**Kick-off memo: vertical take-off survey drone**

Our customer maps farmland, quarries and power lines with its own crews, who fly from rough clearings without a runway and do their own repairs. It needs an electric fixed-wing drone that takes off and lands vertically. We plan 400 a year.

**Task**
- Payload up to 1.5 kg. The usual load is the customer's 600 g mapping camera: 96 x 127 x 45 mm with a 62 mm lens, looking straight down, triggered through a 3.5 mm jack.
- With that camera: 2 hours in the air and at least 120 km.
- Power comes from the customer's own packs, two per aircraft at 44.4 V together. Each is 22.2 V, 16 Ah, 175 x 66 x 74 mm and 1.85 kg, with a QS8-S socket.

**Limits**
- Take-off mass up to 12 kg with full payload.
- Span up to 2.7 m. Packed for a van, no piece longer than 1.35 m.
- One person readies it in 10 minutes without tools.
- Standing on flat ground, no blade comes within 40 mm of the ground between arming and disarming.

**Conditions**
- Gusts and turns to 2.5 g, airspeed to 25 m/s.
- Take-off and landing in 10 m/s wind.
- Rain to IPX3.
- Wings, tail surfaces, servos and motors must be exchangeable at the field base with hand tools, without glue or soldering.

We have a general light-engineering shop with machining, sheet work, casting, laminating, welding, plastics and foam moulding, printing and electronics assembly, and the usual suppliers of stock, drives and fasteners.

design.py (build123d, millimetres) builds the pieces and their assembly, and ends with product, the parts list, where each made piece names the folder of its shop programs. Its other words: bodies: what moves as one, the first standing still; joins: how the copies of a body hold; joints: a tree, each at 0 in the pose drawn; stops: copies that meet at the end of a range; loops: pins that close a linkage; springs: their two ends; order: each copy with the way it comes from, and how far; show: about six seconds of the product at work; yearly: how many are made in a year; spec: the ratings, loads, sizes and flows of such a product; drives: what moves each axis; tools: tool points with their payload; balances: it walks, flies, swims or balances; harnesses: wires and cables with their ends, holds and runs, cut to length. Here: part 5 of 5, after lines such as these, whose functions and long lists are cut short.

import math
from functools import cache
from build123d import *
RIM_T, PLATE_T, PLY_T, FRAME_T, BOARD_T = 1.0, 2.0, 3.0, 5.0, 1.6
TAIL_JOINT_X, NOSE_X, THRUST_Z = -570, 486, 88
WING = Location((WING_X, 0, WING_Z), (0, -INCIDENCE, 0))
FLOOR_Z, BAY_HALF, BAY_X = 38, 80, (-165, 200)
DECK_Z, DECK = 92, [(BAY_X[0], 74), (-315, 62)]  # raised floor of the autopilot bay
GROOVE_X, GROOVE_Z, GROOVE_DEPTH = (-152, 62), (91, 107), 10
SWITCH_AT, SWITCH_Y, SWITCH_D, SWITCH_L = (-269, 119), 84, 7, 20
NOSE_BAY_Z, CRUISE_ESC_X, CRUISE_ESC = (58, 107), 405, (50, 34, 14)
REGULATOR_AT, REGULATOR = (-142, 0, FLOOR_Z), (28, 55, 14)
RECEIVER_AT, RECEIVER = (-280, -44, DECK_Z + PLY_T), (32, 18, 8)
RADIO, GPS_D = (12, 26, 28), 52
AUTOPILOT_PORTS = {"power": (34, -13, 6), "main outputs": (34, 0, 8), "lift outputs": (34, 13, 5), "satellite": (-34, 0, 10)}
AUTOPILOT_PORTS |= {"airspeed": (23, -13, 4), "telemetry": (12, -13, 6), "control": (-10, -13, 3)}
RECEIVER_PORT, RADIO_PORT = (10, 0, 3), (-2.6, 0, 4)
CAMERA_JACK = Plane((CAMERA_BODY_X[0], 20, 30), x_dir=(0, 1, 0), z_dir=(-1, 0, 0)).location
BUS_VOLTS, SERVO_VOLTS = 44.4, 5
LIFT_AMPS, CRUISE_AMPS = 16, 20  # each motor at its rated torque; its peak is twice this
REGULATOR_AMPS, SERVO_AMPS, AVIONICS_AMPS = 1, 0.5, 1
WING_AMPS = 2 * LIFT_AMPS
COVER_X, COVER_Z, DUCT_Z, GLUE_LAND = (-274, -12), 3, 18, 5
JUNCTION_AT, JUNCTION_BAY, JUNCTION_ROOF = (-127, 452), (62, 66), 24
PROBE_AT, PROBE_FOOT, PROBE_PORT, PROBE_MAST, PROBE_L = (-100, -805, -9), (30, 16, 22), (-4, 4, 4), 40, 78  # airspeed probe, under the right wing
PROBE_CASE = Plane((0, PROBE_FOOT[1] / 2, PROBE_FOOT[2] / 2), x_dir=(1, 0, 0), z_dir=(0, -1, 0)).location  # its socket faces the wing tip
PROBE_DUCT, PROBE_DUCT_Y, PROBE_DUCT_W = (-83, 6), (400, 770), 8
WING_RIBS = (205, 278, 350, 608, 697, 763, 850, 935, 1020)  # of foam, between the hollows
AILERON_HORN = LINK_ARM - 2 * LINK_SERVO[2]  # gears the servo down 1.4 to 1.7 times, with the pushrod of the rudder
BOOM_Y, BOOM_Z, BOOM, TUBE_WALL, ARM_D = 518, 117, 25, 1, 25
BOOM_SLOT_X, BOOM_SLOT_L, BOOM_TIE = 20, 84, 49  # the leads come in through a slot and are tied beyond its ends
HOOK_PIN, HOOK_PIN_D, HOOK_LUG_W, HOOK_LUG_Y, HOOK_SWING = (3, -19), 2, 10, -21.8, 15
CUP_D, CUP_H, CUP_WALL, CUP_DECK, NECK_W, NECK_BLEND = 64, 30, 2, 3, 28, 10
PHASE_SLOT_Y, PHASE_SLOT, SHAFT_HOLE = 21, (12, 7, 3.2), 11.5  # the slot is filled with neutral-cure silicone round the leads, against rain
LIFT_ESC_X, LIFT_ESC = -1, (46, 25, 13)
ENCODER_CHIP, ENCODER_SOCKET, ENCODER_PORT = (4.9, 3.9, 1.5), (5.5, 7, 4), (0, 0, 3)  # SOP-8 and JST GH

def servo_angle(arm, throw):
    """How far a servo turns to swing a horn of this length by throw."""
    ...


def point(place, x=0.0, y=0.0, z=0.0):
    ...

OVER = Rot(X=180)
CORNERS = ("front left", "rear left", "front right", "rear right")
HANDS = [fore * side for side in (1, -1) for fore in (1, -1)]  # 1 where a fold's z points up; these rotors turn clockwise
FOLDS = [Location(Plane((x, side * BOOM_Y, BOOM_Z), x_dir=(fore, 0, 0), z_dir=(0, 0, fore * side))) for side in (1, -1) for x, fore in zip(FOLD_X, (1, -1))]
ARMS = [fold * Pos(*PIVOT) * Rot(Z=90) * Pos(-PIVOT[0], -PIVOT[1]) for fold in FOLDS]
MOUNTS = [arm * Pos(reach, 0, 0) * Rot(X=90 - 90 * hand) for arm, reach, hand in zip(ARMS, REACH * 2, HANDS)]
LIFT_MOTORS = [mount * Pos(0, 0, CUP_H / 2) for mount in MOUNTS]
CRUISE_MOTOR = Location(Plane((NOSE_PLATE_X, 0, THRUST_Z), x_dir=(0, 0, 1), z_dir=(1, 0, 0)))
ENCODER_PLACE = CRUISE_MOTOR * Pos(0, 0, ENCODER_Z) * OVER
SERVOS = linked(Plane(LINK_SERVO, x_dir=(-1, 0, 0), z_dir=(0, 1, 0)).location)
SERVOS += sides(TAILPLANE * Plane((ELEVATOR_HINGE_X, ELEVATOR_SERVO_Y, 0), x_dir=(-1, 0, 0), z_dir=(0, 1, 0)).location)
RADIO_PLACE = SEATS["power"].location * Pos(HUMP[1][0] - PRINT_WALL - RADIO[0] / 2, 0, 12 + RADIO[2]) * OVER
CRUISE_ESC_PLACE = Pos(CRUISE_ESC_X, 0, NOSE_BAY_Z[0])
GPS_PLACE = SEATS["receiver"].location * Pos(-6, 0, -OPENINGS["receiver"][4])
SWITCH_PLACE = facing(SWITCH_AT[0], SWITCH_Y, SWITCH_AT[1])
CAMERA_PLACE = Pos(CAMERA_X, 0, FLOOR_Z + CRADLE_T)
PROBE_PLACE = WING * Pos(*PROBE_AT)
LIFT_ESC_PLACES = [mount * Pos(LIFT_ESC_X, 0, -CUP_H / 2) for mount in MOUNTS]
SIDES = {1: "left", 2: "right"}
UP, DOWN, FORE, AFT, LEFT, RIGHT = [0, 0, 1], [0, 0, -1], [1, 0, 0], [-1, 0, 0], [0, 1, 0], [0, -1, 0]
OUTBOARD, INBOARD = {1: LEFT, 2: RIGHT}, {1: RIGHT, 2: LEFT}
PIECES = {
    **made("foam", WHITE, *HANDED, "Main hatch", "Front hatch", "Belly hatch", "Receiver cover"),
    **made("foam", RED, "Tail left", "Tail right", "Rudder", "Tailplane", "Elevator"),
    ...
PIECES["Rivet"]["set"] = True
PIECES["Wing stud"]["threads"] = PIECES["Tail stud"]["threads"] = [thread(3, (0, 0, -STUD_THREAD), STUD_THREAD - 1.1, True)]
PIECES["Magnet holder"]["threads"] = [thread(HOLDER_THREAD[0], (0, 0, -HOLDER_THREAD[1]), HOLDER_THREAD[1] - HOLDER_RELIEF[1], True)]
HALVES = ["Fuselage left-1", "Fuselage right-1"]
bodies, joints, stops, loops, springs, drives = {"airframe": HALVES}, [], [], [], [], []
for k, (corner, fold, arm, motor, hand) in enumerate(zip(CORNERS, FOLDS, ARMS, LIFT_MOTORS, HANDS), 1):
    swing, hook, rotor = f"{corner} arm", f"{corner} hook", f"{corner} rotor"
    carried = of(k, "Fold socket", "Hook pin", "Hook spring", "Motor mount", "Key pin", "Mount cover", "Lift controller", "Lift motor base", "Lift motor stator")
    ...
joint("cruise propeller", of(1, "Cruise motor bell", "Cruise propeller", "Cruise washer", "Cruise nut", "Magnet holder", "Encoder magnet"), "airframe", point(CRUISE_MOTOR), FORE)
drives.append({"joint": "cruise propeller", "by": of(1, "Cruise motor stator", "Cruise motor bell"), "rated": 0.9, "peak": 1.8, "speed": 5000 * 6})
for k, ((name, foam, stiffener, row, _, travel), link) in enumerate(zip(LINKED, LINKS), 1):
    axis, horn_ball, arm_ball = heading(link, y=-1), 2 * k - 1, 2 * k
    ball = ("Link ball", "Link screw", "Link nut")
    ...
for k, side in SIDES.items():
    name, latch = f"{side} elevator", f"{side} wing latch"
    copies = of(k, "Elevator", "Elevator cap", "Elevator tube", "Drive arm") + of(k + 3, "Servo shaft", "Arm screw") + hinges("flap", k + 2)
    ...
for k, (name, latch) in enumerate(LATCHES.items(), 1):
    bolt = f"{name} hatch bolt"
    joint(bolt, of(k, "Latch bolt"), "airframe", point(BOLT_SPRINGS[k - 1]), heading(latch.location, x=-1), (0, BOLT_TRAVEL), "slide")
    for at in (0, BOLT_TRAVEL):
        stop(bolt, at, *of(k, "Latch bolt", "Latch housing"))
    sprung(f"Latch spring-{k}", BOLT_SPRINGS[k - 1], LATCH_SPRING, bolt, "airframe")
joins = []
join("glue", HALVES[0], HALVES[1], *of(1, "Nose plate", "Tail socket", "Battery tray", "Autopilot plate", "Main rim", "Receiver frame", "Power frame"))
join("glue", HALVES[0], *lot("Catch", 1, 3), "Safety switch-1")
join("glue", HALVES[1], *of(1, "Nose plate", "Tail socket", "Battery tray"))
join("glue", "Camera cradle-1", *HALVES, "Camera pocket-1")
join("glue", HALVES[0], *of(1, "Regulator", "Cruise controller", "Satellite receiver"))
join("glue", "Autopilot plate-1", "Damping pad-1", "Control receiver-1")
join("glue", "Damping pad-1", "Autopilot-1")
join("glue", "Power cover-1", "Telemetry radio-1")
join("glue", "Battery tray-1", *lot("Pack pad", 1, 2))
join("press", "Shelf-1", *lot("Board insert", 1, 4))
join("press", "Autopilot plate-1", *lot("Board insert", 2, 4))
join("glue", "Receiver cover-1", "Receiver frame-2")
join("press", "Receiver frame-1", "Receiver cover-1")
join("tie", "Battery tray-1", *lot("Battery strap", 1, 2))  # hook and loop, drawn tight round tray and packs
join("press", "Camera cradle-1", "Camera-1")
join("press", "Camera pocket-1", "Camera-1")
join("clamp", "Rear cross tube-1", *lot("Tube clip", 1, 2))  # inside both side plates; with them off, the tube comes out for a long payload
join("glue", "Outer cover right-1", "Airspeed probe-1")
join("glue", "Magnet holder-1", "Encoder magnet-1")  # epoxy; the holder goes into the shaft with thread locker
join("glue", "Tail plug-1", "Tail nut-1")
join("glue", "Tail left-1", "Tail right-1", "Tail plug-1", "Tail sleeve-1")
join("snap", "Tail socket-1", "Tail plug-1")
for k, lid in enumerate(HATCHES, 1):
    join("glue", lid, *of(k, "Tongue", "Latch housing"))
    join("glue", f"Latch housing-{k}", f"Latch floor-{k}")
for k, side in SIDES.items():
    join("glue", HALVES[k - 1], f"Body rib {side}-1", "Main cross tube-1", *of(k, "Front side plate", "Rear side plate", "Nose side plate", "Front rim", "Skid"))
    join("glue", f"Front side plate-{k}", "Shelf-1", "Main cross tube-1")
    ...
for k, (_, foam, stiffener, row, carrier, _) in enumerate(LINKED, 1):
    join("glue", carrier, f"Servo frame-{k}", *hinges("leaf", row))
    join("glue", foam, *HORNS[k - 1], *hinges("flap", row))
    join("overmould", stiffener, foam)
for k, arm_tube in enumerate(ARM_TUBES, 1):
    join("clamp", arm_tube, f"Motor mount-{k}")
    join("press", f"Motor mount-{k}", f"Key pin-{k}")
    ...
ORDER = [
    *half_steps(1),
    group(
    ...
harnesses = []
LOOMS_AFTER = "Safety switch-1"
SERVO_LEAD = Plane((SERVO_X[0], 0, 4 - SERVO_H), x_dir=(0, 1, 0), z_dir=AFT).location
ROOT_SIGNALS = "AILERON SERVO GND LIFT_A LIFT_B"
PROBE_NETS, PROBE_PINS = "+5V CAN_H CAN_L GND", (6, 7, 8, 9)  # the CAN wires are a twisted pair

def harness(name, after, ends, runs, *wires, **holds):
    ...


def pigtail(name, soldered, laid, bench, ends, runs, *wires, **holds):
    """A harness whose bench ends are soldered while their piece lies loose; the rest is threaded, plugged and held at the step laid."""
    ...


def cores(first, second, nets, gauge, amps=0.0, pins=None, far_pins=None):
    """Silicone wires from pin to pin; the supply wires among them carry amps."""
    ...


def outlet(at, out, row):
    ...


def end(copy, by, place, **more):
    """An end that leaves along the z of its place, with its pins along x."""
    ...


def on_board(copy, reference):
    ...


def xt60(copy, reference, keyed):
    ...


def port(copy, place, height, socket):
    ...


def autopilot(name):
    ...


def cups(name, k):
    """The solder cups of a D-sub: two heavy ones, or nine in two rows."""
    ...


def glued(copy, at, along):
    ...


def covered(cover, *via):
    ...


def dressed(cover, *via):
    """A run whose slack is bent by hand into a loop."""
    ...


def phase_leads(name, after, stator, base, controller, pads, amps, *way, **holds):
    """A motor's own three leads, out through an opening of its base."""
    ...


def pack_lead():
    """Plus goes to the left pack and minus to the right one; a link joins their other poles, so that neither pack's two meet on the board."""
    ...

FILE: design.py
def side_harnesses(k):
    """Wing feed and trunk of one side of the fuselage; their plugs go in through the root's tunnel as its rib goes on."""
    side, half, s = SIDES[k], HALVES[k - 1], OUTBOARD[k][1]
    ends = {"plug": xt60("Power board-1", f"J{k + 2}", "both wing outlets are alike"), "root": cups("Power socket", k)}
    runs = [["plug", 33, "tube", 96, [54, s * 58, 148], [47.6, s * 92, 155], "root"]]
    taped = {"by": "tape", "on": "Main cross tube-1", "at": [77, s * 36, 145], "along": [-0.94, s * 0.34, 0]}
    pigtail(f"Wing feed {side}", f"Power socket-{k}", LOOMS_AFTER, ["root"], ends, runs, cores("plug", "root", f"VBAT_{side[0].upper()}>VBAT GND", 12, WING_AMPS, (2, 1)), tube=taped)

    ends = {"wing": {**on_board("Wiring board-1", f"J{k + 1}"), "keyed": "each reaches only its own side"}, "root": cups("Signal socket", k)}
    runs = [
        ["wing", 110, [-172, s * 44, 121], [-146, s * 76, 104], "rear"],
        covered("braid", "rear", 119, "front"),
        ["front", 120, [24, s * 77, 106], [22, s * 71, 130], [13, s * 75, 149], [10.7, s * 92, 153], "root"],
    ]
    nets = f"AIL_{side[0].upper()}>AILERON SERVO{k}>SERVO GND LIFT{2 * k - 1}>LIFT_A LIFT{2 * k}>LIFT_B"
    wires = cores("wing", "root", nets, 26, SERVO_AMPS)
    holds = {name: glued(half, [x, s * (BAY_HALF + GROOVE_DEPTH - 3), sum(GROOVE_Z) / 2], FORE) for name, x in (("rear", -112), ("front", 6))}
    holds["wall"] = glued(f"Front side plate-{k}", [86, s * (BAY_HALF - 3), 124], FORE)
    runs.append(covered("braid", "front", 92, [40, s * 83, 101], "wall"))
    if side == "left":
        inlet = Pos(*REGULATOR_AT) * outlet((0, REGULATOR[1] / 2, REGULATOR[2] / 2), LEFT, FORE)
        ends.update(feed=on_board("Power board-1", "J6"), regulator=end("Regulator-1", "lead", inlet, pitch=3))
        ends.update(gauge=on_board("Power board-1", "J7"), sense=on_board("Wiring board-1", "J5"))
        runs.append(["feed", 134, [148, 8, 160], [126, 36, 155], [108, 68, 134], "wall"])
        runs.append(["gauge", 92, [146, 53, 153], [118, 72, 138], "wall"])
        runs.append(["rear", 110, [-133, 77, 94], [-142, 64, 74], [-142, 48, 49], "regulator"])
        runs.append(["rear", 120, [-145, 77, 100], [-175, 62, 106], [-190, 42, 119], "sense"])
        wires += cores("feed", "regulator", "VREG GND", 22, REGULATOR_AMPS) + cores("gauge", "sense", "VOLTS GND AMPS CRUISE", 28, 0.01)
    else:
        ends.update(air=autopilot("airspeed"), link={**autopilot("telemetry"), "keyed": "by a label"}, radio=port("Telemetry radio-1", RADIO_PLACE, RADIO[2], RADIO_PORT))
        holds["deck"] = glued("Autopilot plate-1", [-190, -60, DECK_Z + PLY_T + 1.5], FORE)
        runs.append(covered("sleeve", "radio", 180, [163, 16, 168], [146, 12, 160], [142, -30, 160], [124, -70, 144], "wall"))
        runs.append(["rear", 88, "deck", 108, [-225, -52, 106], [-251, -24, 126], "link"])
        runs.append(["deck", 100, [-219, -50, 108], [-241, -24, 127], "air"])
        wires += cores("link", "radio", "+5V TX>RX RX>TX GND", 28, 0.2, (1, 2, 3, 6)) + cores("air", "root", PROBE_NETS, 28, 0.05, far_pins=PROBE_PINS)
    pigtail(f"Trunk {side}", f"Signal socket-{k}", LOOMS_AFTER, ["root"], ends, runs, wires, **holds)


def wing_harnesses(k):
    """Loom, servo lead and the two arm leads of a wing; the loom is glued down in its ducts, but the servo lead lies loose, so that it can be drawn out."""
    side, out, board = SIDES[k], OUTBOARD[k], f"Junction board-{k}"
    after = f"@{side} wing"

    def inside(x, y, z):
        return point(WING, x, out[1] * y, z)

    ends = {"power": cups("Power plug", k), "signals": cups("Signal plug", k), "supply": xt60(board, "J1", "the only female plug"), "inputs": on_board(board, "J2")}
    runs = [
        ["power", 80, "root"],
        ["signals", 74, "root"],
        ["root", 146, "bay", 66, "supply"],
        ["bay", 120, inside(-138, 400, 7), inside(-138, 423, 3), inside(-129, 444, -0.5), "inputs"],
    ]
    wires = cores("power", "supply", "VBAT GND", 12, WING_AMPS, far_pins=(2, 1)) + cores("signals", "inputs", ROOT_SIGNALS, 26, SERVO_AMPS)
    holds = {name: glued(f"Wing {side}-1", inside(-120, y, DUCT_Z - 5), out) for name, y in (("root", WING_RIBS[0]), ("bay", WING_RIBS[2]))}
    if side == "right":
        ends["probe"] = {**port("Airspeed probe-1", PROBE_PLACE * PROBE_CASE, PROBE_FOOT[1], PROBE_PORT), "after": "Airspeed probe-1"}
        for name, y in (("duct", PROBE_DUCT_Y[0] + 10), ("rib", WING_RIBS[5])):
            holds[name] = glued(f"Wing {side}-1", inside(PROBE_DUCT[0], y, PROBE_DUCT[1] + 2), out)
        runs.append(covered("twisted", "bay", 76, "duct", 351, "rib"))
        runs.append(dressed("twisted", "rib", 112, inside(-81.5, 790, 6), inside(-81.5, 832, 5), inside(-93, 842, 5), inside(-104, 832, 6), "probe"))
        wires += cores("signals", "probe", PROBE_NETS, 28, 0.05, PROBE_PINS)
    pigtail(f"Wing loom {side}", f"Signal plug-{k}", after, ["power", "signals"], ends, runs, wires, **holds)

    ends = {"plug": on_board(board, "J7"), "servo": end(f"Servo case-{k}", "lead", SERVOS[k - 1] * SERVO_LEAD, pitch=1.2)}
    runs = [["plug", 236, inside(-122, WING_RIBS[3], 7), inside(-120, 698, 6.5), "servo"]]
    harness(f"Aileron lead {side}", after, ends, runs, cores("plug", "servo", "AILERON SERVO GND", 26, SERVO_AMPS))

    for corner, fore in ((2 * k - 1, 1), (2 * k, -1)):
        fold, arm, mount, controller = FOLDS[corner - 1], ARMS[corner - 1], MOUNTS[corner - 1], f"Lift controller-{corner}"
        second, x, through_fold = HANDS[corner - 1] < 0, JUNCTION_AT[0], 454 if fore > 0 else 414
        sockets = ("power", 3, "both outlets are alike"), ("signal", 5, "two ways for a clockwise rotor, three for the other")
        ends = {name: {**on_board(board, f"J{first + second}"), "after": after, "keyed": keyed} for name, first, keyed in sockets}
        ends["controller"] = end(controller, "lead", LIFT_ESC_PLACES[corner - 1] * outlet((-LIFT_ESC[0] / 2, 0, LIFT_ESC[2] - 2.5), AFT, LEFT), pitch=3)
        runs = [  # braid guards the wires where they pass the fold's bores
            ["power", 72, inside(x + fore * 15, 506, 6), inside(x + fore * 19, 517, -9), "boom"],
            ["signal", 115, inside(x + fore * 4, 464, 1), inside(x + fore * 4, 494, 6), inside(x + fore * 12, 515, -10), "boom"],
            covered("braid", "boom", through_fold, point(fold, -45), point(fold, -14), point(fold, 0, 5.5), point(arm, 6), point(arm, 50), point(mount, -90), "controller"),
        ]
        wires = cores("power", "controller", f"VBAT_{'AB'[second]} GND", 14, LIFT_AMPS, (2, 1), (1, 4))
        wires += cores("signal", "controller", f"LIFT_{'AB'[second]} GND", 26, 0.01, far_pins=(2, 3))
        tied = {"tie": f"Boom-{k}", "at": [BOOM_SLOT_X + fore * BOOM_TIE, out[1] * BOOM_Y, BOOM_Z + 8.5], "along": [fore, 0, 0]}
        harness(f"Arm lead {CORNERS[corner - 1]}", f"@arm {corner}", ends, runs, wires, boom=tied)
        pads = LIFT_ESC_PLACES[corner - 1] * outlet((19, -4, LIFT_ESC[2] + 1.5), AFT, LEFT)
        slack = point(mount, -6, -3, 2), point(mount, -13, 9, 2), point(mount, -5, 20, 1)  # the controller is soldered outside the cup
        seal = glued(f"Motor mount-{corner}", point(mount, 0, PHASE_SLOT_Y, (CUP_H - CUP_DECK) / 2), DOWN)  # the silicone in the deck's slot
        way = 8, "seal", 64, *slack
        phase_leads(f"Phase leads {CORNERS[corner - 1]}", f"Lift motor screw-{4 * corner}", f"Lift motor stator-{corner}", LIFT_MOTORS[corner - 1], controller, pads, LIFT_AMPS, *way, seal=seal)


pack_lead()
for k in SIDES:
    side_harnesses(k)
    wing_harnesses(k)

cruise_inlet = CRUISE_ESC_PLACE * outlet((9 - CRUISE_ESC[0] / 2, -CRUISE_ESC[1] / 2, CRUISE_ESC[2] / 2), RIGHT, FORE)
harness(
    "Cruise lead",
    LOOMS_AFTER,
    {"plug": xt60("Power board-1", "J5", "the only outlet that faces forward"), "signal": on_board("Power board-1", "J8"), "controller": end("Cruise controller-1", "lead", cruise_inlet, pitch=3.5)},
    [
        ["plug", 90, "wall"],
        ["signal", 111, [184, -54, 154], [210, -70, 140], "wall"],
        covered("braid", "wall", 59, [297, -75, 119], "nose"),
        ["nose", 114, [366, -62, 98], [388, -42, 72], "controller"],
    ],
    cores("plug", "controller", "VBAT_C GND", 12, CRUISE_AMPS, (2, 1), (1, 4)),
    cores("signal", "controller", "CRUISE GND", 26, 0.01, far_pins=(2, 3)),
    wall=glued(HALVES[1], [268, -80, 122], FORE),
    nose=glued(HALVES[1], [325, -76.5, 116], [0.98, 0.14, -0.14]),
)
cruise_pads = CRUISE_ESC_PLACE * outlet((CRUISE_ESC[0] / 2, 4, 8), FORE, LEFT)
phase_leads("Phase leads cruise", "Cruise controller-1", "Cruise motor stator-1", CRUISE_MOTOR * Rot(Z=135), "Cruise controller-1", cruise_pads, CRUISE_AMPS, 40)
sensor_port = CRUISE_ESC_PLACE * outlet((9 - CRUISE_ESC[0] / 2, CRUISE_ESC[1] / 2, CRUISE_ESC[2] / 2), LEFT, FORE)
harness(
    "Encoder lead",
    "Cruise controller-1",
    {"controller": end("Cruise controller-1", "lead", sensor_port, pitch=1.2), "encoder": port("Cruise encoder-1", ENCODER_PLACE, BOARD_T + ENCODER_SOCKET[2], ENCODER_PORT)},
    [covered("twisted", "controller", 85, [396, 28, 74], [416, 10, 87], "encoder")],
    cores("controller", "encoder", "+5V_ENC ANGLE GND", 28, 0.01),
)

regulator_outlet = Pos(*REGULATOR_AT) * outlet((0, -REGULATOR[1] / 2, REGULATOR[2] / 2), RIGHT, FORE)
harness(
    "Regulator lead",
    LOOMS_AFTER,
    {"regulator": end("Regulator-1", "lead", regulator_outlet, pitch=3), "plug": on_board("Wiring board-1", "J1")},
    [["regulator", 140, [-142, -45, 62], [-146, -34, 108], [-162, -17, 134], "plug"]],
    cores("regulator", "plug", "GND +5V", 18, 5 * SERVO_AMPS + AVIONICS_AMPS),
)

for name, reference, nets, amps in (
    ("power", "J6", "AVIONICS AVIONICS AMPS VOLTS GND GND", AVIONICS_AMPS / 2),
    ("main outputs", "J7", "AIL_R CRUISE SHUTTER AIL_L ELE_L RUDDER ELE_R GND", 0.05),
    ("lift outputs", "J8", "LIFT4 LIFT3 LIFT2 LIFT1 GND", 0.05),
):
    ends = {"autopilot": autopilot(name), "board": on_board("Wiring board-1", reference)}
    harness(f"Autopilot {name}", LOOMS_AFTER, ends, [["autopilot", 45, [-223, AUTOPILOT_PORTS[name][1], 126], "board"]], cores("autopilot", "board", nets, 28, amps))

harness(
    "Control receiver lead",
    LOOMS_AFTER,
    {"autopilot": autopilot("control"), "receiver": port("Control receiver-1", Pos(*RECEIVER_AT), RECEIVER[2], RECEIVER_PORT)},
    [["autopilot", 55, [-275, -29, 126], "receiver"]],
    cores("autopilot", "receiver", "+5V SBUS GND", 28, 0.1),
)

harness(
    "Satellite and switch lead",
    LOOMS_AFTER,
    {
        "autopilot": autopilot("satellite"),
        "receiver": end("Satellite receiver-1", "lead", GPS_PLACE * outlet((GPS_D / 2, 0, 5), FORE, LEFT), pitch=1),
        "switch": end("Safety switch-1", "solder", SWITCH_PLACE * outlet((0, 0, -SWITCH_L), DOWN, FORE), pitch=2),
    },
    [
        covered("sleeve", "autopilot", 166, [-313, 0, 124], [-360, 0, 110], [-425, 0, 108], [-447, 0, 121], "receiver"),
        ["autopilot", 83, [-296, 13, 127], [-273, 42, 121], "switch"],
    ],
    cores("autopilot", "receiver", "+5V TX>RX RX>TX SCL SDA GND", 28, 0.15, (1, 2, 3, 4, 5, 10)),
    cores("autopilot", "switch", "SAFETY LAMP +3V3", 28, pins=(6, 7, 8)),
)

harness(
    "Shutter lead",
    "Camera-1",
    {"board": on_board("Wiring board-1", "J9"), "camera": end("Camera-1", "jack", CAMERA_PLACE * CAMERA_JACK)},
    [["board", 85, [-164, 17, 117], [-138, 20, 93], "camera"]],
    cores("board", "camera", "TRIP TRIP_RETURN", 28),
)

TAIL_NETS = {"left": "ELE_L SERVO3 GND", "rudder": "RUDDER SERVO4 GND", "right": "ELE_R SERVO5 GND"}
pigtail(
    "Tail loom",
    "Signal socket-3",
    "@avionics",
    ["socket"],
    {"board": on_board("Wiring board-1", "J4"), "socket": cups("Signal socket", 3)},
    [["board", 115, [-216, 33, 121], [-255, 34, 104], "deck"], covered("braid", "deck", 150, "tunnel"), ["tunnel", 95, "socket"]],
    cores("board", "socket", " ".join(TAIL_NETS.values()), 26, SERVO_AMPS),
    deck=glued("Autopilot plate-1", [-298, 34, DECK_Z + PLY_T + 2.6], AFT),
    tunnel=glued(HALVES[0], [-440, 10, 83.8], AFT),
)

# Each tail servo's own lead lies in a loop in the cone, long enough for its plug to be drawn 60 out through the window in the tail plug
ELEVATOR_LOOP = [[-748, 14, 85], [-766, 14, 100], [-750, 14, 116], [-708, 14, 116], [-692, 17, 104], [-708, 20, 92], [-820, 14, 101], [-843, 19, 109]]
TAIL_SERVOS = {  # servo, the half that its plug lies on and where, length and way of its lead
    "left": (4, "Tail left-1", 14, 368, ELEVATOR_LOOP),
    "rudder": (3, "Tail right-1", -3, 280, [[-751, 0, 86], [-769, 0, 101], [-751, 0, 116], [-706, 0, 120], [-692, 0, 140], [-692, -1, 192]]),
    "right": (5, "Tail right-1", -14, 368, [[x, -y, z] for x, y, z in ELEVATOR_LOOP]),
}
fan_out = {"plug": cups("Signal plug", 3)}
for name, (k, half, y, length, way) in TAIL_SERVOS.items():
    pair = outlet((TAIL_JOINT_X - 72, y, 75), (-1, 0, 0.12), LEFT)
    fan_out[name] = end(half, "Dupont 3", pair * OVER, mates=f"Servo lead {name}.plug", keyed="by a label")
    ends = {
        "plug": end(half, "Dupont 3", pair, mates=f"Tail fan-out.{name}", keyed="by a label"),
        "servo": end(f"Servo case-{k}", "lead", SERVOS[k - 1] * SERVO_LEAD, pitch=1.2),
    }
    after = fan_out[name]["after"] = "@servo 3" if name == "rudder" else f"Servo case-{k}"
    harness(f"Servo lead {name}", after, ends, [dressed("bonded", "plug", length, *way, "servo")], cores("plug", "servo", TAIL_NETS[name], 26, SERVO_AMPS))
harness(
    "Tail fan-out",
    "Signal plug-3",
    fan_out,
    [["plug", 90, name] for name in TAIL_SERVOS],
    *(cores("plug", name, nets, 26, SERVO_AMPS, range(3 * i + 1, 3 * i + 4)) for i, (name, nets) in enumerate(TAIL_NETS.items())),
)


# ---------------------------------------------------------------- the product


def each_corner(part, value):
    return {f"{corner} {part}": value for corner in CORNERS}


def steer(roll, pitch, yaw, turns):
    left, right = (servo_angle(AILERON_HORN, throw) for throw in (roll, -roll))
    surfaces = {"left aileron servo": left, "right aileron servo": right, "left elevator": pitch, "right elevator": pitch, "rudder servo": yaw}
    return {"move": {**surfaces, "cruise propeller": 360 * turns}, "seconds": 0.7, "steady": True}


product = {
    "name": "Fixed-wing VTOL survey drone",
    "yearly": 400,
    "pieces": PIECES,
    "bodies": bodies,
    "joins": joins,
    "joints": joints,
    "stops": stops,
    "loops": loops,
    "springs": springs,
    "drives": drives,
    "harnesses": harnesses,
    "order": ORDER,
    "balances": True,
    "tools": [{"on": "Camera cradle-1", "at": point(CAMERA_PLACE), "payload_kg": 1.5}],
    "show": [
        {"move": each_corner("hook", HOOK_SWING), "seconds": 0.1},
        {"move": each_corner("arm", 90), "seconds": 1.1},
        {"move": each_corner("hook", 0), "seconds": 0.1},
        {"move": each_corner("rotor", 1080), "seconds": 1.5, "steady": True},
        {"move": {**each_corner("rotor", 1800), "cruise propeller": 720}, "seconds": 1.1, "steady": True},
        steer(22, 25, 25, 4),
        steer(-22, -25, -25, 6),
        steer(0, 0, 0, 8),
    ],
    "spec": {"size": [1450, 2430, None], "grams": 10000, "volts": BUS_VOLTS, "run_hours": 2},
}
